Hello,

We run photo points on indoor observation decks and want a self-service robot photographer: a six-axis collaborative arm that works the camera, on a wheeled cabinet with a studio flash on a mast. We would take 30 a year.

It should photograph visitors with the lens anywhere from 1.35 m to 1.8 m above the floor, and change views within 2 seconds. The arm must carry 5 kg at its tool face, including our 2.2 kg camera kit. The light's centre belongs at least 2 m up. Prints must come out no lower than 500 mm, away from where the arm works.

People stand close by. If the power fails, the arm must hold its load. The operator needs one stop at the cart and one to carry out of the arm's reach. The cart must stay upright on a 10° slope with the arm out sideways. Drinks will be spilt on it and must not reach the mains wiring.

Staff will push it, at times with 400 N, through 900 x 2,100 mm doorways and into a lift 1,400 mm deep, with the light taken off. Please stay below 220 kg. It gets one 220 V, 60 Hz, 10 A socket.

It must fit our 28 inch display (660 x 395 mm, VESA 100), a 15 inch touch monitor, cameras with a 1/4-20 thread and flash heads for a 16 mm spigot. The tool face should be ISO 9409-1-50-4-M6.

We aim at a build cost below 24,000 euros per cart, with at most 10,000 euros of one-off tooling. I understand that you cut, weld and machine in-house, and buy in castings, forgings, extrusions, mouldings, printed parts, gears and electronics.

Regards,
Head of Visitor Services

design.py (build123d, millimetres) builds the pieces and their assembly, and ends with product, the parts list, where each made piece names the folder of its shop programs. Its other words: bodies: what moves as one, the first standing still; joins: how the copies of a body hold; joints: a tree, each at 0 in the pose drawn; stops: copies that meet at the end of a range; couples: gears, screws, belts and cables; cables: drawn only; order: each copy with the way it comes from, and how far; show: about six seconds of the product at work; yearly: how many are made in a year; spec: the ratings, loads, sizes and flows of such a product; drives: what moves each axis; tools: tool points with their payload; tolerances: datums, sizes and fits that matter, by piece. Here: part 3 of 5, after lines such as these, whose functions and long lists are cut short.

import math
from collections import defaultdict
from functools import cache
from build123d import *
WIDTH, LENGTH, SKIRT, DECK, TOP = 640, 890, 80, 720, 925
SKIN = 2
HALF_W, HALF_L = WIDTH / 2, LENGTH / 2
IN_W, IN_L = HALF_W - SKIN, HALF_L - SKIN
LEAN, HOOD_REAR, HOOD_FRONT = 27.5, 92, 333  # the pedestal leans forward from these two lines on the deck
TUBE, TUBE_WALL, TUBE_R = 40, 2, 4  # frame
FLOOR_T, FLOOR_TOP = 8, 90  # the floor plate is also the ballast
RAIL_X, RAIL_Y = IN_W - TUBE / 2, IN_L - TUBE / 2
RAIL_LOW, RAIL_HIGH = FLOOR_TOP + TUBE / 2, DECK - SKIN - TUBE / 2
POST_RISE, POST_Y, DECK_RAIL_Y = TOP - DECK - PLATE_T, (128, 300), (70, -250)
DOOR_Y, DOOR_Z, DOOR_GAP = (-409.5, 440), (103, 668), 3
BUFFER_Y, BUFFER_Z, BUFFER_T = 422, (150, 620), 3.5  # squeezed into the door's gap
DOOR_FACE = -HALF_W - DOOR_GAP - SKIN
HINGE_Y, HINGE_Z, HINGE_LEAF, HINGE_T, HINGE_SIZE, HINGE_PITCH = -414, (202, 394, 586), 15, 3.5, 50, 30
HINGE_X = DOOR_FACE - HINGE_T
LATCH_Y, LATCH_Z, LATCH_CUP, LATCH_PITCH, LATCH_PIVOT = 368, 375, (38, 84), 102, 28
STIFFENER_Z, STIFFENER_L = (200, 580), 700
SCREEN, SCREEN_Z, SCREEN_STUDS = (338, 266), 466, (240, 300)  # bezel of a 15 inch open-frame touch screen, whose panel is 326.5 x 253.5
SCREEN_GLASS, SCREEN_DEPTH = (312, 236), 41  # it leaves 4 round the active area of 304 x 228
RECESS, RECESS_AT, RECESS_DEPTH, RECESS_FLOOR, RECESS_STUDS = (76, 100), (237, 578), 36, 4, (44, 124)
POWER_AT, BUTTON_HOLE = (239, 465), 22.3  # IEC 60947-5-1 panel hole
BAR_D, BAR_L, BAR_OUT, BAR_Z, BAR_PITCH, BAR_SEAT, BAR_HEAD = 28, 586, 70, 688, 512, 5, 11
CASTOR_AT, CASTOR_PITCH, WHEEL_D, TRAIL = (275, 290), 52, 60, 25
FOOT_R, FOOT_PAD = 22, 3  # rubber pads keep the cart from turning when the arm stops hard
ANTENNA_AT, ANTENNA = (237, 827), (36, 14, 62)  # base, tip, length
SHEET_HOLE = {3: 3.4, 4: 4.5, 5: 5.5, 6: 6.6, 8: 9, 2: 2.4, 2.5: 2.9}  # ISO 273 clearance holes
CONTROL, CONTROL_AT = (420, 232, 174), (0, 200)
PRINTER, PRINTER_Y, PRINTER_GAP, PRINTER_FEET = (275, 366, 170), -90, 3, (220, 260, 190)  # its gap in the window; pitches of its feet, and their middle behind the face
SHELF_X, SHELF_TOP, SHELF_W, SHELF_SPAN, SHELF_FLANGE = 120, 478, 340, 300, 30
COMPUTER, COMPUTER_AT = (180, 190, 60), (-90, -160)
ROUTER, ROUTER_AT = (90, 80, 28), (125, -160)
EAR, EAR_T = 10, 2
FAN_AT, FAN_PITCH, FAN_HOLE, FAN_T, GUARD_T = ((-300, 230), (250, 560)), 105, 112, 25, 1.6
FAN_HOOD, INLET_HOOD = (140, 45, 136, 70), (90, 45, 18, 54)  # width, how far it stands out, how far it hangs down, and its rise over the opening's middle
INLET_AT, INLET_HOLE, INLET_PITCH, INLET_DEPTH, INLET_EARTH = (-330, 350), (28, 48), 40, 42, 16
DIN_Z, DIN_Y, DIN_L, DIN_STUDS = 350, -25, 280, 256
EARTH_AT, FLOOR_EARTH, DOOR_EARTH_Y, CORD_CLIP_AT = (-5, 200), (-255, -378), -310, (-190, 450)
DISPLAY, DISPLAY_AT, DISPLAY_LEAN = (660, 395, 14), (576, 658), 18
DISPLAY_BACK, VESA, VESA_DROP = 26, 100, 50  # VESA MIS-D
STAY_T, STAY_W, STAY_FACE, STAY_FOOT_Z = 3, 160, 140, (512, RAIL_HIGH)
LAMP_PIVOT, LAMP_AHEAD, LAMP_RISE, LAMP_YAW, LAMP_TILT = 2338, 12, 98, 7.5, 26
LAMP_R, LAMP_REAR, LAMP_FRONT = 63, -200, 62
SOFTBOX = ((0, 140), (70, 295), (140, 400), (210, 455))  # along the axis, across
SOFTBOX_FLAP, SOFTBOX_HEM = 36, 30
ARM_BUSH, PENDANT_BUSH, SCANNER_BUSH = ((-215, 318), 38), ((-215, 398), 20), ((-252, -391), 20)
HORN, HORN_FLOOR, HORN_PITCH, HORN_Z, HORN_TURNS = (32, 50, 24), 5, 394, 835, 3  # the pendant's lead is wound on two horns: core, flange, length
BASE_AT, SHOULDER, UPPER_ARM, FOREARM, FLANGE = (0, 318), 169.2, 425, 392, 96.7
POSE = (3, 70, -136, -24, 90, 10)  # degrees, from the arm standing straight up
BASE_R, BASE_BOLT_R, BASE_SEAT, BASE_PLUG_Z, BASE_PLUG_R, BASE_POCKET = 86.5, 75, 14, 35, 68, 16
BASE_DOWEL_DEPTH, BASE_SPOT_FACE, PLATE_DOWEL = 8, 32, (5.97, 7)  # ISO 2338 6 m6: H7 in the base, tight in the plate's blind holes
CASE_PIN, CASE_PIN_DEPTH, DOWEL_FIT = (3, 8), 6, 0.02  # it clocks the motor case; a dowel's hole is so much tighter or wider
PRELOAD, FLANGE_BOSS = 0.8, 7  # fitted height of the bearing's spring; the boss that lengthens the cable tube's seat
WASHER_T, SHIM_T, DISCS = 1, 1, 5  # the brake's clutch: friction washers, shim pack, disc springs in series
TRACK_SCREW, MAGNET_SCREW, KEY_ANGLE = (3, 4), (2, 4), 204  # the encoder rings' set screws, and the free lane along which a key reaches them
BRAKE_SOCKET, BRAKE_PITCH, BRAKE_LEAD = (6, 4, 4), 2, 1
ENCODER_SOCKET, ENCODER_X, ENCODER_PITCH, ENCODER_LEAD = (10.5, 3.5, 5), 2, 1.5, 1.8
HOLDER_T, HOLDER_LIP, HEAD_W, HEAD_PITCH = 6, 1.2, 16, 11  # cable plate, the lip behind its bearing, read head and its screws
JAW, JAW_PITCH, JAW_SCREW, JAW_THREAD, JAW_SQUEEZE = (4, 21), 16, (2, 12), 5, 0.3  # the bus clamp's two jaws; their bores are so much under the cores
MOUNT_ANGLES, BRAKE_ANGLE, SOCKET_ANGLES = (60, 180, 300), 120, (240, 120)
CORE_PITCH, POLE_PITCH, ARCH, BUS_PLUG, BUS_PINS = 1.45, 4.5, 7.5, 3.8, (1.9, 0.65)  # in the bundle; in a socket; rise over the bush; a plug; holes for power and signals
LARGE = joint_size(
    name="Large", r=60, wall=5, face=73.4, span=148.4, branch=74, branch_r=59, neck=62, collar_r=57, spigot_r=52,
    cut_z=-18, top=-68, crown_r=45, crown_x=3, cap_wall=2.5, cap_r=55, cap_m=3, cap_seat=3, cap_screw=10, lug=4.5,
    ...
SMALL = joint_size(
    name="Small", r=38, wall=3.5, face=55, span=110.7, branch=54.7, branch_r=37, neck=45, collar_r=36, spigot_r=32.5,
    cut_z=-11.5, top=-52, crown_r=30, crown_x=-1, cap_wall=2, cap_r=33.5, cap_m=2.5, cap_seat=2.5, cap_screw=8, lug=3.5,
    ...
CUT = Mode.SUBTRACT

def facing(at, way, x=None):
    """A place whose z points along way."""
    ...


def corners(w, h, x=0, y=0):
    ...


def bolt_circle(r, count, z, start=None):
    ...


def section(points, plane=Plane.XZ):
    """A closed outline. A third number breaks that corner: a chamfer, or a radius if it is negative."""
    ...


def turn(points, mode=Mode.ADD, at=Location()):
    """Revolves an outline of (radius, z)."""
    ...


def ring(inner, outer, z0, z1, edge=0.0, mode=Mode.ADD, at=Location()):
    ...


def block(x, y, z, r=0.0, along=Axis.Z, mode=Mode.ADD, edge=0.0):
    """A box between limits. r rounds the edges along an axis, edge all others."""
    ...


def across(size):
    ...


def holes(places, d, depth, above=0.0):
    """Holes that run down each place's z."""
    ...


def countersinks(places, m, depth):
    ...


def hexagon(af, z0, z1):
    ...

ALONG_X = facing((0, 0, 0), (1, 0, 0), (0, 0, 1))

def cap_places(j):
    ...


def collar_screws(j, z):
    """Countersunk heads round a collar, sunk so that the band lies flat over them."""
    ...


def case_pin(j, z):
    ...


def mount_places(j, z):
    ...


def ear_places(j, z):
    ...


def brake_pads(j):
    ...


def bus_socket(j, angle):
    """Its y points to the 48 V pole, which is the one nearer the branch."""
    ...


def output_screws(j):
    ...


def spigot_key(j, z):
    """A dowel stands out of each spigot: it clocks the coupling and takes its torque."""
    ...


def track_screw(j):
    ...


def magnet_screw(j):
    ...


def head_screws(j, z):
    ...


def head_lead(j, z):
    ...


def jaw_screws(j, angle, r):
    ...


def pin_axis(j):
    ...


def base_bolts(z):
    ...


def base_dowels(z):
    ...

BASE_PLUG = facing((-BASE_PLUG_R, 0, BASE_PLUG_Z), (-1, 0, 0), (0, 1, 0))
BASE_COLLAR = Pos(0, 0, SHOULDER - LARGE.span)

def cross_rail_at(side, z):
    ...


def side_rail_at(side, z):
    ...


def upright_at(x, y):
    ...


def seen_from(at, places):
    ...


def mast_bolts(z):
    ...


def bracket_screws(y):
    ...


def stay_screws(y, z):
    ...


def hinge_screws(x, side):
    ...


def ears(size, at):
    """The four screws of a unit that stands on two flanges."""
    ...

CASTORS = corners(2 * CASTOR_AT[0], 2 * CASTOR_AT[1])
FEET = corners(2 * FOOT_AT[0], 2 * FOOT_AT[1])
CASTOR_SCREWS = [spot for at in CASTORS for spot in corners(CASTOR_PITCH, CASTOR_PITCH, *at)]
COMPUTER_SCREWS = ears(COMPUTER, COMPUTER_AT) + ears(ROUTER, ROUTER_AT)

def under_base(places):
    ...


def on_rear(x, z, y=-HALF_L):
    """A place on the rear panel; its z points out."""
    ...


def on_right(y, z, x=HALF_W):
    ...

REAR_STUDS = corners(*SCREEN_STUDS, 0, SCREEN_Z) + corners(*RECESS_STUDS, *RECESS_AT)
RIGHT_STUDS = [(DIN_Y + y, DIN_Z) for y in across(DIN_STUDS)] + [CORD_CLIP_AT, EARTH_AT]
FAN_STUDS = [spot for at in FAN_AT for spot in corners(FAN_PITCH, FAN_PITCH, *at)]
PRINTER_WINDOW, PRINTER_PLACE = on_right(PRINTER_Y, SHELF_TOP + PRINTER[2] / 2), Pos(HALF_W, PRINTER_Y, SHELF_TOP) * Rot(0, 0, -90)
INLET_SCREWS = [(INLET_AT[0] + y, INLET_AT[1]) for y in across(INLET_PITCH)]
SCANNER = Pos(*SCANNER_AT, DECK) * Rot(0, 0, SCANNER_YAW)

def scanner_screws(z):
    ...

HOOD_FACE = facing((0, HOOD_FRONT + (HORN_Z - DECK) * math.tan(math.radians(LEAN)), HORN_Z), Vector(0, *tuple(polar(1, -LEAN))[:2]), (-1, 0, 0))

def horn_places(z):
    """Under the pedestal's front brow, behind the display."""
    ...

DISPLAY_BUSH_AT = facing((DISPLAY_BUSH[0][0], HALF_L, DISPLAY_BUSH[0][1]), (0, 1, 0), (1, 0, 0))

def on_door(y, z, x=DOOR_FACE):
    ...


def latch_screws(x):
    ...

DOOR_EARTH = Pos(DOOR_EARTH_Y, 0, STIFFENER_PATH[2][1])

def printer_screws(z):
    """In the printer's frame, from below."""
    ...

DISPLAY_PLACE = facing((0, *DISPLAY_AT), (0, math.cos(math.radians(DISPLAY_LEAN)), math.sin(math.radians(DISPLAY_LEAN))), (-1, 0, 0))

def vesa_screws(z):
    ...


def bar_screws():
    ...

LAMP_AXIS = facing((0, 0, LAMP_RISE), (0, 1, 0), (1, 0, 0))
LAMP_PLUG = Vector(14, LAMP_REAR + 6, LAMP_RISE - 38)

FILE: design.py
def make_flash_head():
    """Its origin is the tilt pivot, and it shines along +y."""
    r, z = LAMP_R, LAMP_RISE
    with BuildPart() as p:
        turn([(0, LAMP_REAR + 5), (r - 13, LAMP_REAR + 5), (r - 11, LAMP_REAR), (r + 1, LAMP_REAR, -9), (r + 1, LAMP_REAR + 62), (r - 1, LAMP_REAR + 63), (r, LAMP_REAR + 65), (r, LAMP_FRONT - 34),
              (r - 1, LAMP_FRONT - 33), (r + 1, LAMP_FRONT - 31), (r - 2, LAMP_FRONT, -5), (48, LAMP_FRONT), (48, LAMP_FRONT + 16, 1), (30, LAMP_FRONT + 16), (30, LAMP_FRONT + 70, -25), (0, LAMP_FRONT + 70)], at=LAMP_AXIS)
        handle = Plane((0, LAMP_REAR + 30, z), (1, 0, 0), (0, -math.cos(math.radians(22)), -math.sin(math.radians(22))))
        extrude(section([(-58, 20), (58, 20), (44, 106, -14), (-44, 106, -14)], handle), 10, both=True)
        extrude(section([(-33, 70, -5), (33, 70, -5), (29, 91, -5), (-29, 91, -5)], handle), 10, both=True, mode=CUT)
        block(across(34), (-120, 36), (z - r - 7, z - r + 8), 4, Axis.Y)
        extrude(section([(-70, z - r), (28, z - r), (18, -16, -15), (-14, -16, -15), (-24, 20)], Plane.YZ), 6, both=True)
        ring(0, 4.05, -10, 10, mode=CUT, at=ALONG_X)
        for side in (-1, 1):
            with Locations(*[Pos(0, -116 + 9 * k, z) * Rot(0, side * 108, 0) * Pos(0, 0, r) * Rot(0, 0, side * 20) for k in range(13)]):
                Box(22, 3.5, 6, mode=CUT)
            with Locations(Pos(0, -88, z) * Rot(0, side * 142, 0) * Pos(0, 0, r - 2)):
                Box(30, 80, 12)
            block((side * (r - 1.5), side * (r + 2)), (LAMP_REAR, LAMP_FRONT), (z - 0.5, z + 0.5), mode=CUT)  # the seam between its two shells
        block(across(56), (LAMP_REAR + 2, LAMP_REAR + 6), (z + 8, z + 36), 2, Axis.Y)
        for x in (-33, -11, 11, 33):
            ring(0, 6, 0, 7, 1, at=facing((x, LAMP_REAR + 6, z - 8), (0, -1, 0)))
        turn([(0, 0), (10, 0), (10, 26), (5, 36), (4.5, 58), (0, 58)], at=facing(LAMP_PLUG, (0, -1, 0)))
    return p.part


def softbox_body(wall):
    rows = []
    for along, size in SOFTBOX:
        with BuildSketch(Plane(LAMP_AXIS).offset(LAMP_FRONT + 14 + along)) as row:
            RectangleRounded(size - 2 * wall, size - 2 * wall, (50 if along == 0 else 10) - wall)
        rows.append(row.sketch)
    with BuildPart(mode=Mode.PRIVATE) as p:
        loft(rows)
    return p.part


def make_softbox():
    """A hem runs round its mouth, and a flap closes its left side."""
    back, mouth, size = LAMP_FRONT + 14, LAMP_FRONT + 14 + SOFTBOX[-1][0], SOFTBOX[-1][1] + 20
    with BuildPart() as p:
        with BuildPart(mode=Mode.PRIVATE) as doubled:
            block((-size / 2, 0), (back + 6, mouth), [LAMP_RISE + z for z in across(SOFTBOX_FLAP)])
            block(across(size), (mouth - SOFTBOX_HEM, mouth), [LAMP_RISE + z for z in across(size)])
            add(softbox_body(-2), mode=Mode.INTERSECT)
        add(softbox_body(0))
        add(doubled.part)
        add(softbox_body(3), mode=CUT)
    return p.part


RING_KNOB = LAMP_AXIS * facing((-66, 0, LAMP_FRONT + 7), (-1, 0, 0))


def make_speed_ring():
    with BuildPart() as p:
        ring(48.05, 66, LAMP_FRONT, LAMP_FRONT + 12, at=LAMP_AXIS)
        with BuildSketch(Plane(LAMP_AXIS).offset(LAMP_FRONT + 12)):
            RectangleRounded(SOFTBOX[0][1], SOFTBOX[0][1], 50)
            Circle(48.05, mode=CUT)
        extrude(amount=2)
        holes([RING_KNOB], 5, 19, 1)
    return p.part


def make_ring_knob():
    """M5, its tip at z = 0."""
    with BuildPart() as p:
        turn([(0, 0), (2.5, 0, 0.5), (2.5, 27), (8, 27, 1), (8, 35, 1), (0, 35)])
    return p.part


def make_diffuser():
    with BuildPart() as p:
        with BuildSketch(Plane(LAMP_AXIS).offset(LAMP_FRONT + 14 + SOFTBOX[-1][0])):
            RectangleRounded(SOFTBOX[-1][1] - 1, SOFTBOX[-1][1] - 1, 10)
        extrude(amount=0.8)
    return p.part


# ---------------------------------------------------------------- fittings, bought
FLOOR_UNDER = FLOOR_TOP - FLOOR_T


def make_castor_plate():
    with BuildPart() as p:
        block(across(CASTOR_PITCH + 18), across(CASTOR_PITCH + 18), (FLOOR_UNDER - 3, FLOOR_UNDER), 6)
        turn([(0, FLOOR_UNDER - 3), (23, FLOOR_UNDER - 3), (23, 71, 2), (5, 71), (5, 66), (9, 66), (9, 63.5), (0, 63.5)])
        holes([Pos(x, y, FLOOR_UNDER) for x, y in corners(CASTOR_PITCH, CASTOR_PITCH)], SHEET_HOLE[6], 3)
    return p.part


WHEEL_AXLE = Pos(0, -TRAIL, WHEEL_D / 2) * ALONG_X


def make_castor_fork():
    with BuildPart() as p:
        extrude(section([(22, 70.95), (-28, 70.95), (-TRAIL - 10, 21, -9), (-TRAIL + 8, 21, -9), (22, 58, -8)], Plane.YZ), 16, both=True)
        block(across(26), (-60, 30), (0, 66.05), mode=CUT)
        ring(0, 5.05, 60, 75, mode=CUT)
        turn([(0, -19), (6.5, -19, 1), (6.5, -16), (4, -16), (4, 16), (6.5, 16), (6.5, 19, 1), (0, 19)], at=WHEEL_AXLE)
    return p.part


def make_castor_wheel():
    with BuildPart() as p:
        turn([(4.05, -12.8), (9, -12.8), (10, -8), (21, -8), (22, -11), (23, -11), (23, -4), (25, -4), (25, 4), (23, 4), (23, 11), (22, 11), (21, 8), (10, 8), (9, 12.8), (4.05, 12.8)], at=WHEEL_AXLE)
    return p.part


def make_castor_tyre():
    with BuildPart() as p:
        turn([(23, -11), (WHEEL_D / 2, -11, -4), (WHEEL_D / 2, 11, -4), (23, 11), (23, 4), (25, 4), (25, -4), (23, -4)], at=WHEEL_AXLE)
    return p.part


def make_levelling_foot():
    with BuildPart() as p:
        turn([(0, FOOT_PAD), (FOOT_R, FOOT_PAD, 0.5), (FOOT_R, 7, 1), (9, 16), (6, 16), (6, 112, 1), (0, 112)])
        hexagon(17, 16, 26)
    return p.part


def make_foot_pad():
    with BuildPart() as p:
        ring(0, FOOT_R - 0.5, 0, FOOT_PAD, 0.5)
    return p.part


def hinge_leaf(side, knuckles):
    """z along the pin. The frame's leaf is thicker by the door and its gap."""
    thick = HINGE_T + (DOOR_GAP + SKIN) * (side < 0)
    block((0, thick), (side * 4.3, side * (HINGE_LEAF + 8)), across(HINGE_SIZE), 3, Axis.X)
    for z in knuckles:
        ring(0, 4, *z, 0.3)
        block((0, HINGE_T), (0, side * 8), z)
    countersinks([facing((0, side * HINGE_LEAF, z), (-1, 0, 0)) for z in across(HINGE_PITCH)], 4, 9)


def make_frame_leaf():
    with BuildPart() as p:
        hinge_leaf(-1, ((-22, -8), (8, 22)))
        ring(0, 2, -10, 10)
    return p.part


def make_door_leaf():
    with BuildPart() as p:
        hinge_leaf(1, ((-7.95, 7.95),))
        ring(0, 2.04, -10, 10, mode=CUT)
    return p.part


def make_latch_body():
    """z points out of the door, from its face."""
    with BuildPart() as p:
        block(across(56), across(118), (0, 6), 5)
        chamfer(p.faces().sort_by(Axis.Z)[-1].edges(), 2)
        block(across(LATCH_CUP[0]), across(LATCH_CUP[1]), (-20, 0), 3.5)
        ring(0, 4.05, -21, 7, mode=CUT, at=Pos(0, LATCH_PIVOT))
        holes([facing((0, y, 0), (0, 0, -1)) for y in across(LATCH_PITCH)], 4, 5.2)
    return p.part


CAM_Z, CAM_T = DOOR_FACE + IN_W - TUBE, 3
CAM_SCREW = facing((0, 0, CAM_Z - CAM_T), (0, 0, -1))


def make_latch_handle():
    with BuildPart() as p:
        block(across(26), (-76, 16), (6.05, 9), 10)
        turn([(0, CAM_Z), (7, CAM_Z), (7, -20.05), (4, -20.05), (4, 7), (0, 7)])
        block(across(8), across(8), (CAM_Z - CAM_T + 0.2, CAM_Z))
        holes([CAM_SCREW], 5, 12)
        ring(0, 8, 8, 10, 0.5)  # the lock's cylinder
        block(across(2), across(8), (7, 10), mode=CUT)
    return p.part


def make_latch_cam():
    """It turns behind the front upright."""
    with BuildPart() as p:
        block((-52, 10), across(18), (CAM_Z - CAM_T, CAM_Z), 7)
        block(across(8.1), across(8.1), (CAM_Z - CAM_T, CAM_Z), mode=CUT)
    return p.part


def make_touch_screen():
    """Its bezel stands in the window, and two brackets lie on the studs; z points out of the rear panel, from its outer face."""
    with BuildPart() as p:
        block(across(SCREEN[0]), across(SCREEN[1]), (-SCREEN_DEPTH, -0.5), 2)
        block(across(SCREEN_STUDS[0] + 30), across(SCREEN_STUDS[1] + 18), (-SKIN - EAR_T, -SKIN), 3)
        block(across(SCREEN_GLASS[0] + 2.4), across(SCREEN_GLASS[1] + 2.4), (-4, 0), mode=CUT)
        holes([Pos(x, y, -SKIN) for x, y in corners(*SCREEN_STUDS)], SHEET_HOLE[4], EAR_T)
    return p.part


def make_touch_glass():
    with BuildPart() as p:
        block(across(SCREEN_GLASS[0]), across(SCREEN_GLASS[1]), (-4, -1))
    return p.part


def make_screen_seal():
    """Stuck over the gap between the panel and the touch screen's bezel; z = 0 on the panel."""
    w, h = SCREEN
    with BuildPart() as p:
        block(across(w + 14), across(h + 14), (0, 1), 4)
        block(across(w), across(h), (-0.5, 0), 2)
        block(across(w - 12), across(h - 12), (-0.5, 1), 2, mode=CUT)
    return p.part


def make_stop_button():
    """z = 0 on the guard's floor."""
    with BuildPart() as p:
        turn([(0, -46), (10, -46), (10, -18), (11, -17), (11, 0), (14.5, 0), (14.5, 9), (11, 9), (11, 15), (20, 17), (20, 25, -4), (12, 28), (0, 29)])
    return p.part


def make_stop_guard():
    with BuildPart() as p:
        with BuildSketch():
            Ellipse(33, 45)
        extrude(amount=33)
        with BuildSketch(Plane.XY.offset(2)):
            Ellipse(28, 34)
        extrude(amount=32, mode=CUT)
        block(across(80), across(46), (12, 50), 12, Axis.X, CUT)
        holes([Pos(0, -62, 33)], 48, 33)  # the notch between its two lower horns
        holes([Pos(0, 0, 2)], BUTTON_HOLE, 2)
    return p.part


def make_power_button():
    with BuildPart() as p:
        turn([(0, -32), (9.5, -32), (9.5, -14), (11, -13), (11, 0), (16, 0), (16, 1.5), (11, 3.5), (10, 3.5), (10, 2), (9, 2), (9, 3), (0, 3)])
    return p.part


def make_panel_nut():
    with BuildPart() as p:
        hexagon(26, 0, 5)
        ring(0, 11, 0, 5, mode=CUT)
    return p.part


def make_front_display():
    w, h, t = DISPLAY
    with BuildPart() as p:
        block(across(w), across(h), (0, t), 4)
        block(across(w - 220), (-VESA_DROP - 110, -VESA_DROP + 130), (-DISPLAY_BACK, 0), 20)
        block(across(w - 24), across(h - 30), (t - 2, t), mode=CUT)
        holes(seen_from(DISPLAY_PLACE, vesa_screws(0)), 4, 10)
    return p.part


def make_display_glass():
    w, h, t = DISPLAY
    with BuildPart() as p:
        block(across(w - 26.4), across(h - 32.4), (t - 2, t - 0.5))
    return p.part


SCANNER_HEAD = Pos(4, 0, 30) * Rot(0, 10, 0)


def make_scanner():
    """A presentation scanner that looks along -x."""
    with BuildPart() as p:
        block(across(68), across(72), (0, 16), 12, edge=3)
        turn([(0, 14), (20, 14), (16, 24, -4), (20, 40), (0, 40)], at=Pos(4, 0))
        ring(0, 8, -24, 24, 1.5, at=facing((4, 0, 26), (0, 1, 0)))  # the neck's hinge
        with BuildPart(mode=Mode.PRIVATE) as head:
            block(across(52), across(84), (0, 120), 20, Axis.X, edge=8)
            block((-27, -22), across(62), (66, 108), 10, Axis.X, CUT)
            block((-27, -24), across(56), (26, 58), 4, Axis.X, CUT)
            block((-26, -23), across(26), (40, 48), 3, Axis.X)
            for y in across(42):  # the bars beside its lower panel
                block((-26, -23), (y - 1.5, y + 1.5), (28, 56), 1, Axis.X)
            with BuildSketch(Plane.YZ.offset(-12)):  # the seam between its face and its shell
                with Locations((0, 60)):
                    Rectangle(90, 126)
                    RectangleRounded(82, 118, 19, mode=CUT)
            extrude(amount=1, mode=CUT)
        add(SCANNER_HEAD * head.part)
        holes(scanner_screws(0), 4, 10)
        holes([SCANNER.inverse() * Pos(*SCANNER_BUSH[0], DECK + 4)], SCANNER_BUSH[1] + 6, 4)  # its cable's bay
    return p.part


def make_scanner_window():
    with BuildPart() as p:
        block((-24, -22), across(61), (66.5, 107.5), 10, Axis.X)
    return p.part


def make_sign_foot():
    with BuildPart() as p:
        extrude(section([(-21, 0), (21, 0), (21, 3), (3, 36), (1.5, 36), (1.5, 10), (-1.5, 10), (-1.5, 36), (-3, 36), (-21, 3)]), 48, both=True)
    return p.part


def make_sign_pane():
    with BuildPart() as p:
        block(across(3), across(96), (10, 146))
    return p.part


def make_leaflets():
    with BuildPart() as p:
        block(across(148), across(102), (0, 15))
    return p.part


def make_pendant():
    """The arm's jog pendant, its stop button at the rear end."""
    with BuildPart() as p:
        block(across(60), across(180), (0, 22), 12, edge=6)
        extrude(section([(-93, 7), (-81, 23), (-93, 23)], Plane.YZ), 31, both=True, mode=CUT)  # its sloping rear end
        for y in (-28, -2, 24, 50):
            for x in across(24):
                ring(0, 7, 21, 23, 0.5, at=Pos(x, y))
    return p.part


def make_pendant_collar():
    with BuildPart() as p:
        ring(0, 14, 0, 11, 1)
    return p.part


def make_pendant_button():
    with BuildPart() as p:
        turn([(0, 11), (14, 11), (16, 28, -3), (0, 30)])
    return p.part


def make_keyboard():
    with BuildPart() as p:
        block(across(118), across(286), (0, 15), 8)
        with BuildSketch(Plane.XY.offset(15)):
            with GridLocations(19, 19, 5, 14):
                Rectangle(15.5, 15.5)
        extrude(amount=3)
    return p.part


def make_key_lanyard():
    with BuildPart() as p:
        with BuildSketch():
            SlotOverall(84, 34)
            SlotOverall(76, 26, mode=CUT)
        extrude(amount=8)
        extrude(section([(-42, 0), (-36, 0), (-20, 26), (-4, 0), (2, 0), (-20, 36, -4)]), 5, both=True)
        block((26, 52), across(24), (0, 12), 6)
    return p.part


# ---------------------------------------------------------------- equipment in the cabinet, bought
def flanged_case(size, m):
    w, d, h = size
    block(across(w), across(d), (0, h), 4)
    block(across(w + 4 * EAR), across(d - 20), (0, EAR_T), 3)
    holes([Pos(x, y, EAR_T) for x, y in ears(size, (0, 0))], SHEET_HOLE[m], EAR_T)


def make_control_box():
    w, d, h = CONTROL
    with BuildPart() as p:
        flanged_case(CONTROL, 5)
        with Locations((-w / 2, 0, h / 2)), GridLocations(1, 12, 1, 14):
            Box(6, 5, h - 60, mode=CUT)
    return p.part


def make_printer():
    """Its face, at y = 0, stands flush in the right side: visitors take their prints from the tray, and the drawer under it takes paper and ribbon."""
    w, d, h = PRINTER
    with BuildPart() as p:
        block(across(w), (-d, 0), (0, h), 4, Axis.Y)
        block(across(170), (-70, 0), (h - 65, h - 15), 5, Axis.Y, CUT)
        block(across(w - 30), (-1, 0), (12, h - 80), 4, Axis.Y, CUT)
        block(across(w - 33), (-1, 0), (13.5, h - 81.5), 3, Axis.Y)
        holes(printer_screws(0), 5, 8)
    return p.part

def make_printer_seal():
    """It grips the window's edge and presses on the printer, so that nothing runs in over the mains wiring; z = 0 on the panel."""
    w, _, h = PRINTER
    with BuildPart() as p:
        for grow, z, mode in ((PRINTER_GAP + 4, (-SKIN - 1.5, -SKIN), Mode.ADD), (PRINTER_GAP + 0.1, (-SKIN, 0), Mode.ADD), (PRINTER_GAP + 4, (0, 1.5), Mode.ADD), (-0.3, (-SKIN - 1.5, 1.5), CUT)):
            block(across(w + 2 * grow), across(h + 2 * grow), z, 4 + grow, mode=mode)
    return p.part


def make_computer():
    with BuildPart() as p:
        flanged_case(COMPUTER, 4)
        with Locations((0, 0, COMPUTER[2])), GridLocations(10, 1, 16, 1):
            Box(5, COMPUTER[1], 20, mode=CUT)
    return p.part


def make_router():
    with BuildPart() as p:
        flanged_case(ROUTER, 4)
    return p.part


def make_fan():
    with BuildPart() as p:
        block(across(120), across(120), (-FAN_T, 0), 6)
        ring(22, 57, -26, 1, mode=CUT)
        with Locations((0, 0, -12.5)), PolarLocations(39, 7):
            Box(38, 26, 1.5, rotation=(40, 0, 0))
        holes([Pos(x, y) for x, y in corners(FAN_PITCH, FAN_PITCH)], 4.3, FAN_T)
    return p.part


def make_fan_guard():
    with BuildPart() as p:
        with BuildSketch(Plane.XY.offset(-FAN_T)):
            for r in range(58, 10, -7):
                Circle(r + GUARD_T / 2)
                Circle(r - GUARD_T / 2, mode=CUT)
            for angle in (45, -45):
                Rectangle(FAN_PITCH * math.sqrt(2), GUARD_T, angle)
            with GridLocations(FAN_PITCH, FAN_PITCH, 2, 2):
                Circle(4.5)
                Circle(SHEET_HOLE[4] / 2, mode=CUT)
        extrude(amount=-GUARD_T)
    return p.part


def make_antenna():
    """Outside the steel shell, in sight of the camera; z = 0 on the panel."""
    base, tip, length = ANTENNA
    with BuildPart() as p:
        turn([(0, -13), (11, -13, 0.8), (11, 0), (base / 2, 0), (base / 2, 8, -2), (tip / 2 + 3, 20, -10), (tip / 2, length, -5), (0, length)])
    return p.part


def make_inlet_boot():
    """Stretched over the inlet's terminals."""
    (w, h), end = INLET_HOLE, -INLET_DEPTH - 12
    with BuildPart() as p:
        block(across(w + 2.2), across(h + 2.2), (end, -8), 3.5)
        block(across(w - 2.3), across(h - 2.3), (end + 1.5, -8), 1.6, mode=CUT)
        for y, d in ((0, 7), (INLET_EARTH, 3)):
            holes([Pos(0, y, end + 1.5)], d, 1.5)
    return p.part


def make_mains_inlet():
    """IEC 60320 C14 with filter, fuse and switch; the cord's plug latches in it."""
    with BuildPart() as p:
        block(across(INLET_PITCH + 10), across(INLET_HOLE[1] + 8), (0, 3), 4)
        block(across(INLET_HOLE[0] - 0.5), across(INLET_HOLE[1] - 0.5), (-INLET_DEPTH, 0), 2.5)
        block(across(22), (-21, -3), (-14, 3), 3, mode=CUT)
        block(across(13), (3, 21), (3, 6), 1)
        holes([Pos(x, 0, 3) for x in across(INLET_PITCH)], SHEET_HOLE[3], 3)
    return p.part


def make_din_rail():
    """EN 60715, 35 x 7.5; z points into the cabinet."""
    with BuildPart() as p:
        extrude(section([(-13.5, 0), (13.5, 0), (13.5, 6.5), (17.5, 6.5), (17.5, 7.5), (12.5, 7.5), (12.5, 1), (-12.5, 1), (-12.5, 7.5), (-17.5, 7.5), (-17.5, 6.5), (-13.5, 6.5)], Plane.YZ), DIN_L / 2, both=True)
        holes([Pos(x, 0, 1) for x in across(DIN_STUDS)], SHEET_HOLE[4], 1)
    return p.part


def rail_module(width, height, depth):
    block(across(width), across(height), (3, depth), 3, Axis.X)
    block(across(width + 2), across(35), (6.5, 7.5), mode=CUT)
    block(across(width + 2), across(33.6), (0, 7), mode=CUT)


def make_breaker():
    with BuildPart() as p:
        rail_module(36, 84, 52)
        block(across(36), across(45), (50, 72), 2, Axis.X)
        block(across(28), (-4, 6), (70, 80), 2, Axis.X)
    return p.part


def make_terminal_strip():
    with BuildPart() as p:
        rail_module(120, 60, 56)
        with Locations((0, 0, 56)), GridLocations(10, 36, 12, 2):
            Cylinder(2.5, 12, mode=CUT)
    return p.part


def make_power_supply():
    with BuildPart() as p:
        rail_module(40, 90, 110)
    return p.part


# ================================================================ where the copies stand, and the order they go in
PLACES, BODIES, JOINS, CABLES = defaultdict(list), defaultdict(list), [], []
X, Y, Z = Vector(1, 0, 0), Vector(0, 1, 0), Vector(0, 0, 1)


def spot(at, *point):
    return (at * Pos(*point)).position if point else at.position


def way(at, *direction):
    return spot(at, *(direction or (0, 0, 1))) - at.position


def put(piece, at=Location(), body="cart"):
    PLACES[piece].append(at)
    BODIES[body].append(name := f"{piece}-{len(PLACES[piece])}")
    return name


def fit(order, copies, direction, travel):
    copies = [copies] if isinstance(copies, str) else copies
    order.append({"put": copies, "from": [round(v, 6) for v in direction], "travel": travel})
    return copies[0]


def first(order, *copies):
    order.append({"put": list(copies)})
    return copies[0]


def group(order, name, steps, direction, travel):
    order.append({"group": name, "steps": steps})
    fit(order, "@" + name, direction, travel)


def through_door(copies, *moves):
    ORDER.append({"put": [copies] if isinstance(copies, str) else copies, "path": [list(m) for m in moves] + [[-700, 0, 0]]})


def screw_inside(kind, m, length, places, *moves):
    through_door([put(f"{kind} screw M{m}x{length}", at) for at in places], *moves)


def screw(order, kind, m, length, places, body="cart"):
    """Drives screws down each place's z; parallel ones go in one step."""
    batches = defaultdict(list)
    for at in places:
        batches[tuple(round(v, 6) for v in way(at))].append(put(f"{kind} screw M{m}x{length}", at, body))
    for direction, copies in batches.items():
        fit(order, copies, direction, length + 2)


def join(kind, a, *others):
    JOINS.extend([a, b, kind] for b in others)


def cable(d, finish, route, bend=3.3):
    """route: (body, point) at each end and corner; the corners are rounded."""
    spots, through = [Vector(*p) for _, p in route], []
    legs = [(b - a).normalized() for a, b in zip(spots, spots[1:])]
    marks = [(route[0][0], spots[0], legs[0])]
    for k in range(1, len(legs)):
        back = bend * d * math.tan(math.radians(legs[k - 1].get_angle(legs[k])) / 2)
        marks += [(route[k][0], spots[k] - legs[k - 1] * back, legs[k - 1]), (route[k][0], spots[k] + legs[k] * back, legs[k])]
    marks.append((route[-1][0], spots[-1], legs[-1]))
    for k, (body, p, heading) in enumerate(marks):
        if k in (0, len(marks) - 1) or min((p - marks[k - 1][1]).length, (p - spots[-1]).length) > 1.5:
            through.append([body, [round(v, 2) for v in p], [round(v, 4) for v in heading]])
    CABLES.append({"d": d, "finish": finish, "through": through})


def lead(d, finish, *points):
    cable(d, finish, [("cart", p) for p in points], 4)


def sweep_through(d, finish, route):
    """A lead that hangs in free curves through (body, point)."""
    spots = [Vector(*p) for _, p in route]
    headings = [(spots[min(k + 1, len(spots) - 1)] - p).normalized() + (p - spots[max(k - 1, 0)]).normalized() if 0 < k < len(spots) - 1 else spots[1] - p if k == 0 else p - spots[-2] for k, p in enumerate(spots)]
    CABLES.append({"d": d, "finish": finish, "through": [[body, [round(v, 2) for v in p], [round(v, 4) for v in h.normalized()]] for (body, _), p, h in zip(route, spots, headings)]})


# ---------------------------------------------------------------- the welded cabinet
ORDER = []
floor = first(ORDER, put("Floor plate"))
low_cross = [put("Cross rail", cross_rail_at(side, RAIL_LOW)) for side in (-1, 1)]
low_side = [put("Side rail", side_rail_at(side, RAIL_LOW)) for side in (-1, 1)]
uprights = [put("Hinge post", upright_at(-1, -1)), put("Upright", upright_at(1, -1)), put("Upright", upright_at(-1, 1)), put("Upright", upright_at(1, 1))]
top_cross = [put("Rear rail", cross_rail_at(-1, RAIL_HIGH)), put("Front rail", cross_rail_at(1, RAIL_HIGH))]
top_side = [put("Side rail", side_rail_at(-1, RAIL_HIGH)), put("Mast rail", side_rail_at(1, RAIL_HIGH))]
deck_rails = [put("Deck rail", facing((0, y, RAIL_HIGH), X, Y)) for y in DECK_RAIL_Y]
POST_MIDDLE = Vector(0, POST_RISE / 2 * math.tan(math.radians(LEAN)), DECK - SKIN + POST_RISE / 2)
posts = [put("Pedestal post", Pos(POST_MIDDLE + (side * RAIL_X, y, 0)) * Rot(-LEAN, 0, 0)) for side in (-1, 1) for y in POST_Y]
arm_plate = put("Arm plate")
for copies in (low_cross, low_side, uprights, top_cross, top_side, deck_rails, posts, [arm_plate]):
    fit(ORDER, copies, Z, 60)
join("weld", floor, *low_cross, *low_side)  # MIG fillets and stitches
for k in (0, 1):
    join("weld", low_cross[k], *uprights[2 * k:2 * k + 2])
    join("weld", top_cross[k], *uprights[2 * k:2 * k + 2], *top_side)
    join("weld", top_side[k], *deck_rails, *posts[2 * k:2 * k + 2])
join("weld", arm_plate, *posts)
join("weld", top_side[1], fit(ORDER, put("Mast gusset"), Z, 20))
join("weld", fit(ORDER, put("Shelf", Pos(SHELF_X, 0)), X, 400), *deck_rails)
FLIP = Rot(180, 0, 0)


def with_inserts(order, sheet, inserts, side, direction, travel):
    """Studs and clinch nuts, each a list of copies with the side it comes from, are pressed in before the sheet is fitted."""
    bench = []
    first(bench, sheet)
    for copies, origin in zip(inserts, side):
        fit(bench, copies, origin, 15)
        join("press", sheet, *copies)
    group(order, sheet, bench, direction, travel)
    return sheet


rear_shell = with_inserts(ORDER, put("Rear shell"), [[put("Stud", on_rear(*at) * FLIP) for at in REAR_STUDS]], [-Y], -Y, 600)
front_shell = fit(ORDER, put("Front shell"), (0, 1, 0), 150)
hood = with_inserts(ORDER, put("Hood"), [[put("Clinch nut M4", at * FLIP) for at in horn_places(-SKIN)]], [-way(HOOD_FACE)], way(Rot(-LEAN, 0, 0)), 260)
left_side = fit(ORDER, put("Left side"), -X, 40)
right_side = with_inserts(ORDER, put("Right side"), [[put("Stud", on_right(*at) * FLIP) for at in RIGHT_STUDS], [put("Fan stud", on_right(*at) * FLIP) for at in FAN_STUDS], [put("Clinch nut M3", on_right(*at, IN_W) * FLIP) for at in INLET_SCREWS]], [X, X, -X], X, 40)
for side in (left_side, right_side):
    join("weld", side, rear_shell, front_shell, hood, floor)  # corner seams, ground flush
join("weld", floor, rear_shell, front_shell)
join("weld", hood, rear_shell, front_shell)  # unbroken seams from side to side, so that nothing spilt on the deck gets in
drip_hoods = [put("Fan hood", Pos(HALF_W, y, z + FAN_HOOD[3]) * Rot(0, 0, -90)) for y, z in FAN_AT]
drip_hoods.append(put("Inlet hood", Pos(HALF_W, INLET_AT[0], INLET_AT[1] + INLET_HOOD[3]) * Rot(0, 0, -90)))
fit(ORDER, drip_hoods, X, 20)
join("weld", right_side, *drip_hoods)  # unbroken seams along the top and both ends
# rivet nuts, each set through the skin and the tube behind it
for sheet, m, places, side in ((rear_shell, 6, [mast_bolts(DECK)[k] for k in (0, 1, 3)], Z), (left_side, 4, hinge_screws(-HALF_W, -1), -X)):
    fit(ORDER, rivet_nuts := [put(f"Rivet nut M{m}", at) for at in places], side, 20)
    join("crimp", sheet, *rivet_nuts)

for k, (x, y) in enumerate(CASTORS, 1):
    at = Pos(x, y)
    fit(ORDER, [put("Castor plate", at), put("Castor fork", at, f"fork {k}"), put("Castor wheel", at, f"wheel {k}"), put("Castor tyre", at, f"wheel {k}")], -Z, 90)
screw(ORDER, "Button", 6, 10, [facing((x, y, FLOOR_UNDER - 3), -Z) for x, y in CASTOR_SCREWS])
for k, (x, y) in enumerate(FEET, 1):  # a spanner reaches each foot and its lock nut under the skirt
    first(steps := [], put("Levelling foot", Pos(x, y)), put("Foot pad", Pos(x, y)))
    fit(steps, put("Nut M12", Pos(x, y, FLOOR_UNDER) * FLIP), Z, 50)
    group(ORDER, f"foot {k}", steps, -Z, 40)


def nuts(places, *moves):
    through_door([put("Lock nut M4", at) for at in places], *moves)


def on_wall(y, z):
    """Inside the right side; z points into the cabinet."""
    return facing((IN_W, y, z), -X, -Y)


for y, z in FAN_AT:
    through_door(put("Fan", on_right(y, z, IN_W)))
    through_door(put("Fan guard", on_right(y, z, IN_W)))
nuts([on_wall(*at) * Pos(0, 0, FAN_T + GUARD_T) for at in FAN_STUDS])
inlet = fit(ORDER, put("Mains inlet", on_right(*INLET_AT)), X, 50)
screw(ORDER, "Button", 3, 8, [on_right(*at, HALF_W + 3) for at in INLET_SCREWS])
through_door(boot := put("Inlet boot", on_right(*INLET_AT)))
join("press", inlet, boot)
fit(ORDER, put("Antenna", on_right(*ANTENNA_AT)), X, 20)
through_door(put("Panel nut", on_wall(*ANTENNA_AT)), (-90, 0, 0), (0, 0, -250))
through_door(din_rail := put("DIN rail", on_wall(DIN_Y, DIN_Z)))
EARTH = facing((IN_W, *EARTH_AT), -X, Y) * Rot(0, 0, 180)
through_door(put("Lock washer", EARTH))
through_door(put("Earth lug", EARTH * Pos(0, 0, 0.5)))
through_door(put("Cord clip", on_wall(*CORD_CLIP_AT)))
nuts([on_wall(*at) * Pos(0, 0, 1) for at in RIGHT_STUDS[:3]] + [EARTH * Pos(0, 0, 1.3)])
FLOOR_LUG = Pos(*FLOOR_EARTH, FLOOR_TOP)
through_door(put("Lock washer", FLOOR_LUG), (0, 0, 60))
through_door(put("Earth lug", FLOOR_LUG * Pos(0, 0, 0.5)), (0, 0, 60))
screw_inside("Button", 4, 8, [FLOOR_LUG * Pos(0, 0, 1.3)], (0, 0, 60))
for piece, y in (("Breaker", -120), ("Terminal strip", -30), ("Power supply", 60)):
    through_door(module := put(piece, on_wall(y, DIN_Z)))
    join("snap", module, din_rail)
through_door([put("Touch screen", on_rear(0, SCREEN_Z)), put("Touch glass", on_rear(0, SCREEN_Z))], (0, 70, 0))
nuts([on_rear(*at, EAR_T - IN_L) * Rot(180, 0, 0) for at in REAR_STUDS[:4]], (0, 70, 0))
join("glue", fit(ORDER, put("Screen seal", on_rear(0, SCREEN_Z)), -Y, 10), rear_shell, "Touch screen-1")
through_door(put("Stop recess", on_rear(*RECESS_AT)), (0, 100, 0))
nuts([on_rear(*at, 3 - IN_L) * Rot(180, 0, 0) for at in REAR_STUDS[4:]], (0, 70, 0))
fit(ORDER, put("Stop guard", on_rear(*RECESS_AT, RECESS_DEPTH - HALF_L)), -Y, 45)
fit(ORDER, [put("Stop button", on_rear(*RECESS_AT, RECESS_DEPTH - HALF_L - 2)), put("Power button", on_rear(*POWER_AT))], -Y, 90)
through_door([put("Panel nut", on_rear(*at, y) * Rot(180, 0, 0)) for at, y in ((RECESS_AT, RECESS_DEPTH + RECESS_FLOOR - HALF_L), (POWER_AT, -IN_L))], (0, 70, 0))

fit(ORDER, [put("Bar bracket", on_rear(x, BAR_Z)) for x in across(BAR_PITCH)], -Y, 20)
screw_inside("Cap", 5, 16, bracket_screws(TUBE_WALL - IN_L), (0, 75, 0), (0, 0, -60))
BAR_PLACE = facing((0, -HALF_L - BAR_OUT, BAR_Z), X, -Z)
fit(ORDER, put("Push bar", BAR_PLACE), -Y, 20)
screw(ORDER, "Cap", 6, 30, [BAR_PLACE * at for at in bar_screws()])

fit(ORDER, [put("Cord horn", at) for at in horn_places(0)], way(HOOD_FACE), 10)
screw(ORDER, "Button", 4, 10, horn_places(HORN_FLOOR))

steps = []
first(steps, put("Front display", DISPLAY_PLACE), put("Display glass", DISPLAY_PLACE))
with_inserts(steps, put("Display stay"), [[put("Clinch nut M5", at * FLIP) for z in STAY_FOOT_Z for at in stay_screws(HALF_L + STAY_T, z)]], [Y], -way(DISPLAY_PLACE), 30)
screw(steps, "Button", 4, 10, vesa_screws(-STAY_T))
group(ORDER, "display", steps, Y, 40)
screw_inside("Cap", 5, 8, stay_screws(IN_L, STAY_FOOT_Z[0]), (0, -60, 0))
screw_inside("Cap", 5, 10, stay_screws(IN_L - TUBE_WALL, STAY_FOOT_Z[1]), (0, -60, 0), (0, 0, -70))

through_door(put("Control box", Pos(*CONTROL_AT, FLOOR_TOP)), (0, 0, 50))
screw_inside("Cap", 5, 10, [Pos(x, y, FLOOR_TOP + EAR_T) for x, y in ears(CONTROL, CONTROL_AT)], (0, 0, 200))
join("press", right_side, fit(ORDER, put("Printer seal", PRINTER_WINDOW), X, 10))
fit(ORDER, put("Printer", PRINTER_PLACE), X, PRINTER[1] + 10)
screw_inside("Cap", 5, 8, [PRINTER_PLACE * at for at in printer_screws(-SKIN)], (0, 0, -20))
for piece, at in (("Router", ROUTER_AT), ("Computer", COMPUTER_AT)):
    through_door(put(piece, Pos(*at, FLOOR_TOP)), (0, 0, 50))
screw_inside("Button", 4, 8, [Pos(x, y, FLOOR_TOP + EAR_T) for x, y in COMPUTER_SCREWS], (0, 0, 80))
join("press", rear_shell, fit(ORDER, put("Scanner bush", Pos(*SCANNER_BUSH[0], DECK)), Z, 12))
fit(ORDER, [put("Scanner", SCANNER), put("Scanner window", SCANNER * SCANNER_HEAD)], Z, 15)
screw_inside("Button", 4, 10, [SCANNER * at for at in scanner_screws(-SKIN)], (0, 0, -120))
join("press", hood, fit(ORDER, put("Arm bush", Pos(*ARM_BUSH[0], TOP)), Z, 25), fit(ORDER, put("Pendant bush", Pos(*PENDANT_BUSH[0], TOP)), Z, 25))
join("press", front_shell, fit(ORDER, put("Display bush", DISPLAY_BUSH_AT), Y, 12))

steps = []
door = first(steps, put("Door", body="door"))
LOW_RIB, HIGH_RIB = (facing((DOOR_FACE + SKIN, 0, z), X, Y) for z in STIFFENER_Z)
DOOR_LUG = LOW_RIB * DOOR_EARTH * Rot(0, 0, 90)
join("weld", door, with_inserts(steps, put("Door stiffener", LOW_RIB, "door"), [[put("Stud", DOOR_LUG * Pos(0, 0, -SKIN), "door")]], [-X], X, 30),
     fit(steps, put("Door stiffener", HIGH_RIB, "door"), X, 30))  # spot welds along both flanges
for piece, z in (("Lock washer", 0), ("Earth lug", 0.5), ("Lock nut M4", 1.3)):
    fit(steps, put(piece, DOOR_LUG * Pos(0, 0, z), "door"), X, 15)
fit(steps, hinge_nuts := [put("Clinch nut M4", at * FLIP, "door") for at in hinge_screws(DOOR_FACE + SKIN, 1)], X, 5)
fit(steps, buffers := [put("Door buffer", on_door(BUFFER_Y, z, DOOR_FACE + SKIN), "door") for z in BUFFER_Z], X, 5)
join("press", door, *hinge_nuts)
join("glue", door, *buffers)
join("glue", door, fit(steps, put("Door seal", body="door"), X, 5))
LATCH_PLACE = on_door(LATCH_Y, LATCH_Z)
fit(steps, [put("Latch body", LATCH_PLACE, "door"), put("Latch handle", LATCH_PLACE * Pos(0, LATCH_PIVOT), "latch")], -X, 60)
screw(steps, "Button", 4, 6, latch_screws(DOOR_FACE + SKIN), "door")
fit(steps, put("Latch cam", LATCH_PLACE * Pos(0, LATCH_PIVOT), "latch"), X, 10)
screw(steps, "Button", 5, 10, [LATCH_PLACE * Pos(0, LATCH_PIVOT) * CAM_SCREW], "latch")
ORDER += [{"group": "door", "steps": steps}, {"put": ["@door"], "path": [[0, -25, 0], [-70, 0, 0]]}]
for z in HINGE_Z:
    fit(ORDER, [put("Frame leaf", Pos(HINGE_X, HINGE_Y, z)), put("Door leaf", Pos(HINGE_X, HINGE_Y, z), "door")], -X, 20)
screw(ORDER, "Flat", 4, 20, hinge_screws(HINGE_X, -1))
screw(ORDER, "Flat", 4, 8, hinge_screws(HINGE_X, 1), "door")

# ---------------------------------------------------------------- the arm's frames
BASE_PLACE = Pos(*BASE_AT, TOP)
swing = BASE_PLACE * Pos(0, 0, SHOULDER) * Rot(0, 0, POSE[0])
upper = swing * Pos(-LARGE.span, 0, 0) * Rot(POSE[1], 0, 0)
fore = upper * Pos(LARGE.span, 0, UPPER_ARM) * Rot(POSE[2], 0, 0)
wrist = fore * Pos(-SMALL.span, 0, FOREARM) * Rot(POSE[3], 0, 0)
hand = wrist * Pos(0, 0, SMALL.span) * Rot(0, 0, POSE[4])
LEFT, FLANGE_WAY = way(swing, -1, 0, 0), way(hand, -1, 0, 0)
CAMERA_X = way(facing((0, 0, 0), FLANGE_WAY, way(swing, 1, 0, 0)) * Rot(0, 0, POSE[5] - POSE[0]), 1, 0, 0)
# name, size, where axis and branch cross, way to the output, way of the branch, x of the output, body of the housing, body of the output
AXES = [("base", LARGE, spot(swing), -Z, LEFT, X, "shoulder", "cart"),
        ("shoulder", LARGE, spot(upper), -LEFT, way(upper), -Z, "upper arm", "shoulder"),
        ("elbow", LARGE, spot(upper, 0, 0, UPPER_ARM), -LEFT, -way(upper), way(fore), "upper arm", "forearm"),
        ("wrist 1", SMALL, spot(fore, 0, 0, FOREARM), LEFT, -way(fore), way(wrist), "forearm", "wrist link 1"),
        ("wrist 2", SMALL, spot(wrist), way(wrist), -LEFT, FLANGE_WAY, "wrist link 1", "wrist link 2"),
        ("wrist 3", SMALL, spot(hand), FLANGE_WAY, -way(wrist), CAMERA_X, "wrist link 2", "tool")]
ELBOW_PLACE = facing(spot(fore), way(fore), LEFT)


def dowel(order, holder, size, at, depth, body):
    """Presses a dowel down a place's z, to that depth."""
    join("press", holder, fit(order, put("Dowel {}x{}".format(*size), at * Pos(0, 0, -depth), body), way(at), size[1] + 2))


class Joint:
    """One drive, built on the bench: the motor and reducer from the front, the brake and electronics from the back.
    Every screw of the arm goes in with medium thread locker."""

    def __init__(self, name, j, centre, out, branch, output_x, housing, output):
        self.name, self.j, self.out, self.body, self.output_body = name, j, out, housing, output
        self.at, self.output_at, self.steps = facing(centre, out, branch), facing(centre, out, output_x), []
        at, turned, steps, rotor, reach, back = self.at, self.output_at, self.steps, name + " rotor", 2.4 * j.r, Rot(180, 0, 0)
        keyed = at * Rot(0, 0, KEY_ANGLE)  # the flats of shaft and tube face the lane for the key

        def part(piece, place=at, body=housing):
            return put(f"{j.name} {piece}", place, body)

        def bearing(z, order, direction, kind="bearing", shaft=rotor):
            rings = [part(kind + " inner", at * Pos(0, 0, z), shaft), part(kind + " outer", at * Pos(0, 0, z))]
            fit(order, rings, direction, reach)
            return rings

        self.housing = first(steps, part("housing"))
        dowel(steps, self.housing, CASE_PIN, at * case_pin(j, j.shoulder), CASE_PIN_DEPTH, housing)
        case = fit(steps, part("motor case"), out, reach)
        self.stator = fit(steps, part("stator"), out, reach)
        fit(steps, part("bearing spring", at * Pos(0, 0, j.floor_z - j.ball[2] - PRELOAD)), out, reach)
        spindle = []
        shaft = first(spindle, part("motor shaft", keyed, rotor))
        self.rotor = fit(spindle, part("rotor", body=rotor), out, reach)
        rear = bearing(j.floor_z - j.ball[2], spindle, -out)
        group(steps, name + " spindle", spindle, out, reach)
        adapter = first(carrier := [], part("adapter"))
        front = bearing(j.ball_z, carrier, -out)
        join("snap", adapter, fit(carrier, part("seat ring"), -out, 10))
        group(steps, name + " carrier", carrier, out, reach)
        join("snap", shaft, fit(steps, part("shaft ring", body=rotor), out, reach))
        fit(steps, part("brim seal", at * Pos(0, 0, j.brim_z - j.groove / 2)), out, reach)
        self.flexspline = fit(steps, part("flexspline"), out, reach)
        fit(steps, [part("roller outer"), part("roller inner", turned, output)], out, reach)
        screw(steps, "Cap", j.m, j.outer_screw, [at * p for p in bolt_circle(j.outer_r, j.bolts, j.bearing_z + j.outer_w)], housing)
        self.cam = fit(steps, part("wave generator", body=rotor), out, reach)
        self.spline = fit(steps, part("circular spline", turned, output), out, reach)
        fit(steps, part("flange seal", turned * Pos(0, 0, j.flange_z + j.groove / 2), output), out, 20)
        quill = []
        flange = first(quill, part("output flange", turned, output))
        tube = fit(quill, part("cable tube", keyed, output), -out, 20)
        join("press", flange, fit(quill, part("tube bush", turned * Pos(0, 0, j.boss_z), output), out, 10),
             fit(quill, part("shaft seal", turned * Pos(0, 0, j.flange_z), output), -out, reach))
        group(steps, name + " quill", quill, out, reach)
        screw(steps, "Cap", j.m, j.inner_screw, [turned * p for p in output_screws(j)], output)
        wear_ring = fit(steps, part("wear ring", at * Pos(0, 0, j.face)), out, 20)
        dowel(steps, flange, j.key, turned * spigot_key(j, j.span - j.screw_row), j.key_depth, output)
        fit(steps, part("clutch spring", keyed, rotor), -out, reach)
        self.clutch = [fit(steps, part(piece, place * Pos(0, 0, z), body), -out, reach) for piece, place, z, body in
                       (("friction washer", keyed, j.star_z, rotor), ("brake star", at, j.star_z - j.star_t, name + " star"), ("friction washer", keyed, j.shim_z + SHIM_T, rotor))]
        fit(steps, part("clutch shim", body=rotor), -out, reach)
        join("snap", shaft, fit(steps, part("clutch ring", keyed, rotor), -out, reach))  # a sleeve holds the springs down meanwhile; then the slip torque is measured
        fit(steps, part("motor encoder", keyed, rotor), -out, reach)
        screw(steps, "Set", *MAGNET_SCREW, [keyed * magnet_screw(j)], rotor)
        brake = at * Rot(0, 0, BRAKE_ANGLE)
        self.brake, self.brake_at = [part("brake solenoid", brake), part("brake pin", brake, name + " pin")], brake * pin_axis(j)
        fit(steps, self.brake, -out, reach)
        screw(steps, "Cap", j.cap_m, j.cap_screw, [at * p * back for p in ear_places(j, j.case_z - j.cap_seat)], housing)
        fit(steps, [part("spacer", at * p * back) for p in mount_places(j, j.case_z)], -out, reach)
        board, top = first(card := [], part("drive board", at * Pos(0, 0, j.board_z) * back)), at * Pos(0, 0, j.board_top)
        sockets = [part("bus socket", top * bus_socket(j, angle) * Rot(0, 180, 0)) for angle in SOCKET_ANGLES] + [part("phase socket", top * Pos(j.lead[1], 0) * back)]
        sockets += [put(piece, top * Pos(x, side * j.rim_socket_r) * back, housing) for piece, x, side in (("Brake socket", 0, 1), ("Encoder socket", ENCODER_X, -1))]
        fit(card, sockets, -out, 15)
        group(steps, name + " board", card, -out, reach)
        fit(steps, part("output encoder", keyed, output), -out, reach)
        fit(steps, [part("spacer", at * p * back) for p in mount_places(j, j.board_top)], -out, reach)
        plate = first(reader := [], part("cable plate"))
        join("press", plate, bearing(j.plate_z - j.tube_ball[2], reader, out, "tube bearing", output)[1])
        fit(reader, part("read head"), out, 10)
        screw(reader, "Cap", 2, 10, [at * p * back for p in head_screws(j, j.holder_z)], housing)
        group(steps, name + " reader", reader, -out, reach)
        screw(steps, "Cap", j.mount_m, 10, [at * p * back for p in mount_places(j, j.holder_z)], housing)  # the plate takes its centre from the tube
        screw(steps, "Set", *TRACK_SCREW, [keyed * track_screw(j)], output)  # with a feeler gauge between track and head
        join("press", tube, flange, fit(steps, part("tube bush", turned * Pos(0, 0, j.tube_z) * back, output), -out, 10))
        join("glue", case, self.stator)
        join("glue", shaft, self.rotor)
        join("press", shaft, rear[0], front[0], self.cam)
        join("press", self.housing, wear_ring)
        join("press", adapter, front[1])
        join("solder", board, *sockets)

        def wire(d, colour, *points):
            cable(d, colour + " plastic", [(housing, spot(at, *p)) for p in points])

        # the motor's and the brake's leads pass the board's edge and arch into their sockets, so that the plugs go in last
        (d, x, pitch), plug, gap = j.lead, j.board_top - j.phase_socket[1], (j.case_z + j.board_z) / 2
        for y in (-pitch, 0, pitch):
            wire(d, "orange", (x, y, j.stack[0] - j.coil), (x, y, gap), (j.lead_lane, y, gap), (j.lead_lane, y, plug - 5 * d), (x, y, plug - 5 * d), (x, y, plug))
        plug, lane = j.board_top - BRAKE_SOCKET[2], j.rim_socket_r + 7 * BRAKE_LEAD
        for pad, z, colour in zip(brake_pads(j), (j.case_z - 5.5, j.case_z - 4), ("red", "black")):
            wire(BRAKE_LEAD, colour, spot(Rot(0, 0, BRAKE_ANGLE), j.case_r - 3, -j.solenoid[1] / 2, z), (pad.X, lane, z), (pad.X, lane, plug - 8), (pad.X, pad.Y, plug - 8), (pad.X, pad.Y, plug))
        crest = j.holder_z - 2.5 * ENCODER_LEAD
        wire(ENCODER_LEAD, "grey", head_lead(j, j.plate_z), head_lead(j, crest), (ENCODER_X, -j.rim_socket_r, crest), (ENCODER_X, -j.rim_socket_r, j.board_top - ENCODER_SOCKET[2]))

    def from_socket(self, angle, side, lift):
        """A core rises from its plug, through the clamp."""
        return [(self.body, spot(self.at * bus_socket(self.j, angle), 0, side * POLE_PITCH, z)) for z in (self.j.socket_z, self.j.crest + lift)]

    def by_tube(self, side, lift, toward):
        """A core from the first socket, over the cable plate and through the tube. There the cores wind loosely round each other,
        which shares the joint's turn out along them; the CAN pair comes out on the side `toward`."""
        j, start = self.j, self.at * Rot(0, 0, SOCKET_ANGLES[0])
        twist = way(start, 1, 0, 0).get_signed_angle(toward, self.out)
        route = self.from_socket(SOCKET_ANGLES[0], side, lift) + [(self.body, spot(start, lift, side * CORE_PITCH, j.crest + lift))]
        for k in range(7):
            z = j.tube_z + 10 + (j.boss_z - j.tube_z - 20) * k / 6
            route.append((self.body if k < 3 else self.output_body, spot(start * Rot(0, 0, twist * k / 6), lift, side * CORE_PITCH, z)))
        return route

    def by_branch(self, side, lift):
        """A core from the second socket, past the motor and out through the branch."""
        j = self.j
        return self.from_socket(SOCKET_ANGLES[1], side, lift) + [(self.body, spot(self.at, j.lane - lift, side * CORE_PITCH, z)) for z in (j.crest + lift, lift)]

    def close(self, order):
        """Once the bus is threaded and plugged in, its cores are clamped to the cable plate, and the cap goes on."""
        j = self.j
        for angle in SOCKET_ANGLES:
            face = self.at * Rot(0, 0, angle) * Pos(j.socket_r, 0, j.plate_z - HOLDER_T / 2) * ALONG_X
            for jaw in (face * Rot(0, 180, 0), face):
                fit(order, put("Bus jaw", jaw, self.body), -self.out, 15)
            screw(order, "Cap", *JAW_SCREW, [self.at * p for p in jaw_screws(j, angle, j.socket_r + JAW[0])], self.body)
        fit(order, put(f"{j.name} cap", self.at, self.body), -self.out, 1.6 * j.r)
        screw(order, "Cap", j.cap_m, j.cap_screw, [self.at * p * Pos(0, 0, j.cap_seat) for p in cap_places(j)], self.body)


def couple(j, collar, holder, body):
    """Screws a spigot into the collar whose axis is that place's z, and stretches the band over the heads."""
    screw(ORDER, "Flat", j.m, j.radial_screw, [collar * p for p in collar_screws(j, j.screw_row)], body)
    band = put(f"{j.name} band", collar * Pos(0, 0, j.neck), body)
    ORDER.append({"put": [band], "in_place": "opened"})  # a closed ring: it waits stretched on the link and is slid over the heads
    join("press", holder, band)  # held by its own stretch


dowels = [put("Dowel", at) for at in under_base(base_dowels(TOP - SKIN - PLATE_DOWEL[1]))]
fit(ORDER, dowels, Z, 20)
join("press", arm_plate, *dowels)
steps = []
base = first(steps, put("Base", BASE_PLACE))
fit(steps, put("Base plug", BASE_PLACE * BASE_PLUG), -X, 20)
group(ORDER, "base", steps, Z, 20)
screw(ORDER, "Cap", 8, 30, under_base(base_bolts(TOP + BASE_SEAT)))

J1, J2, J3, J4, J5, J6 = JOINTS = [Joint(*axis) for axis in AXES]
group(ORDER, "joint 1", J1.steps, Z, 30)
couple(LARGE, BASE_PLACE * BASE_COLLAR, base, "cart")
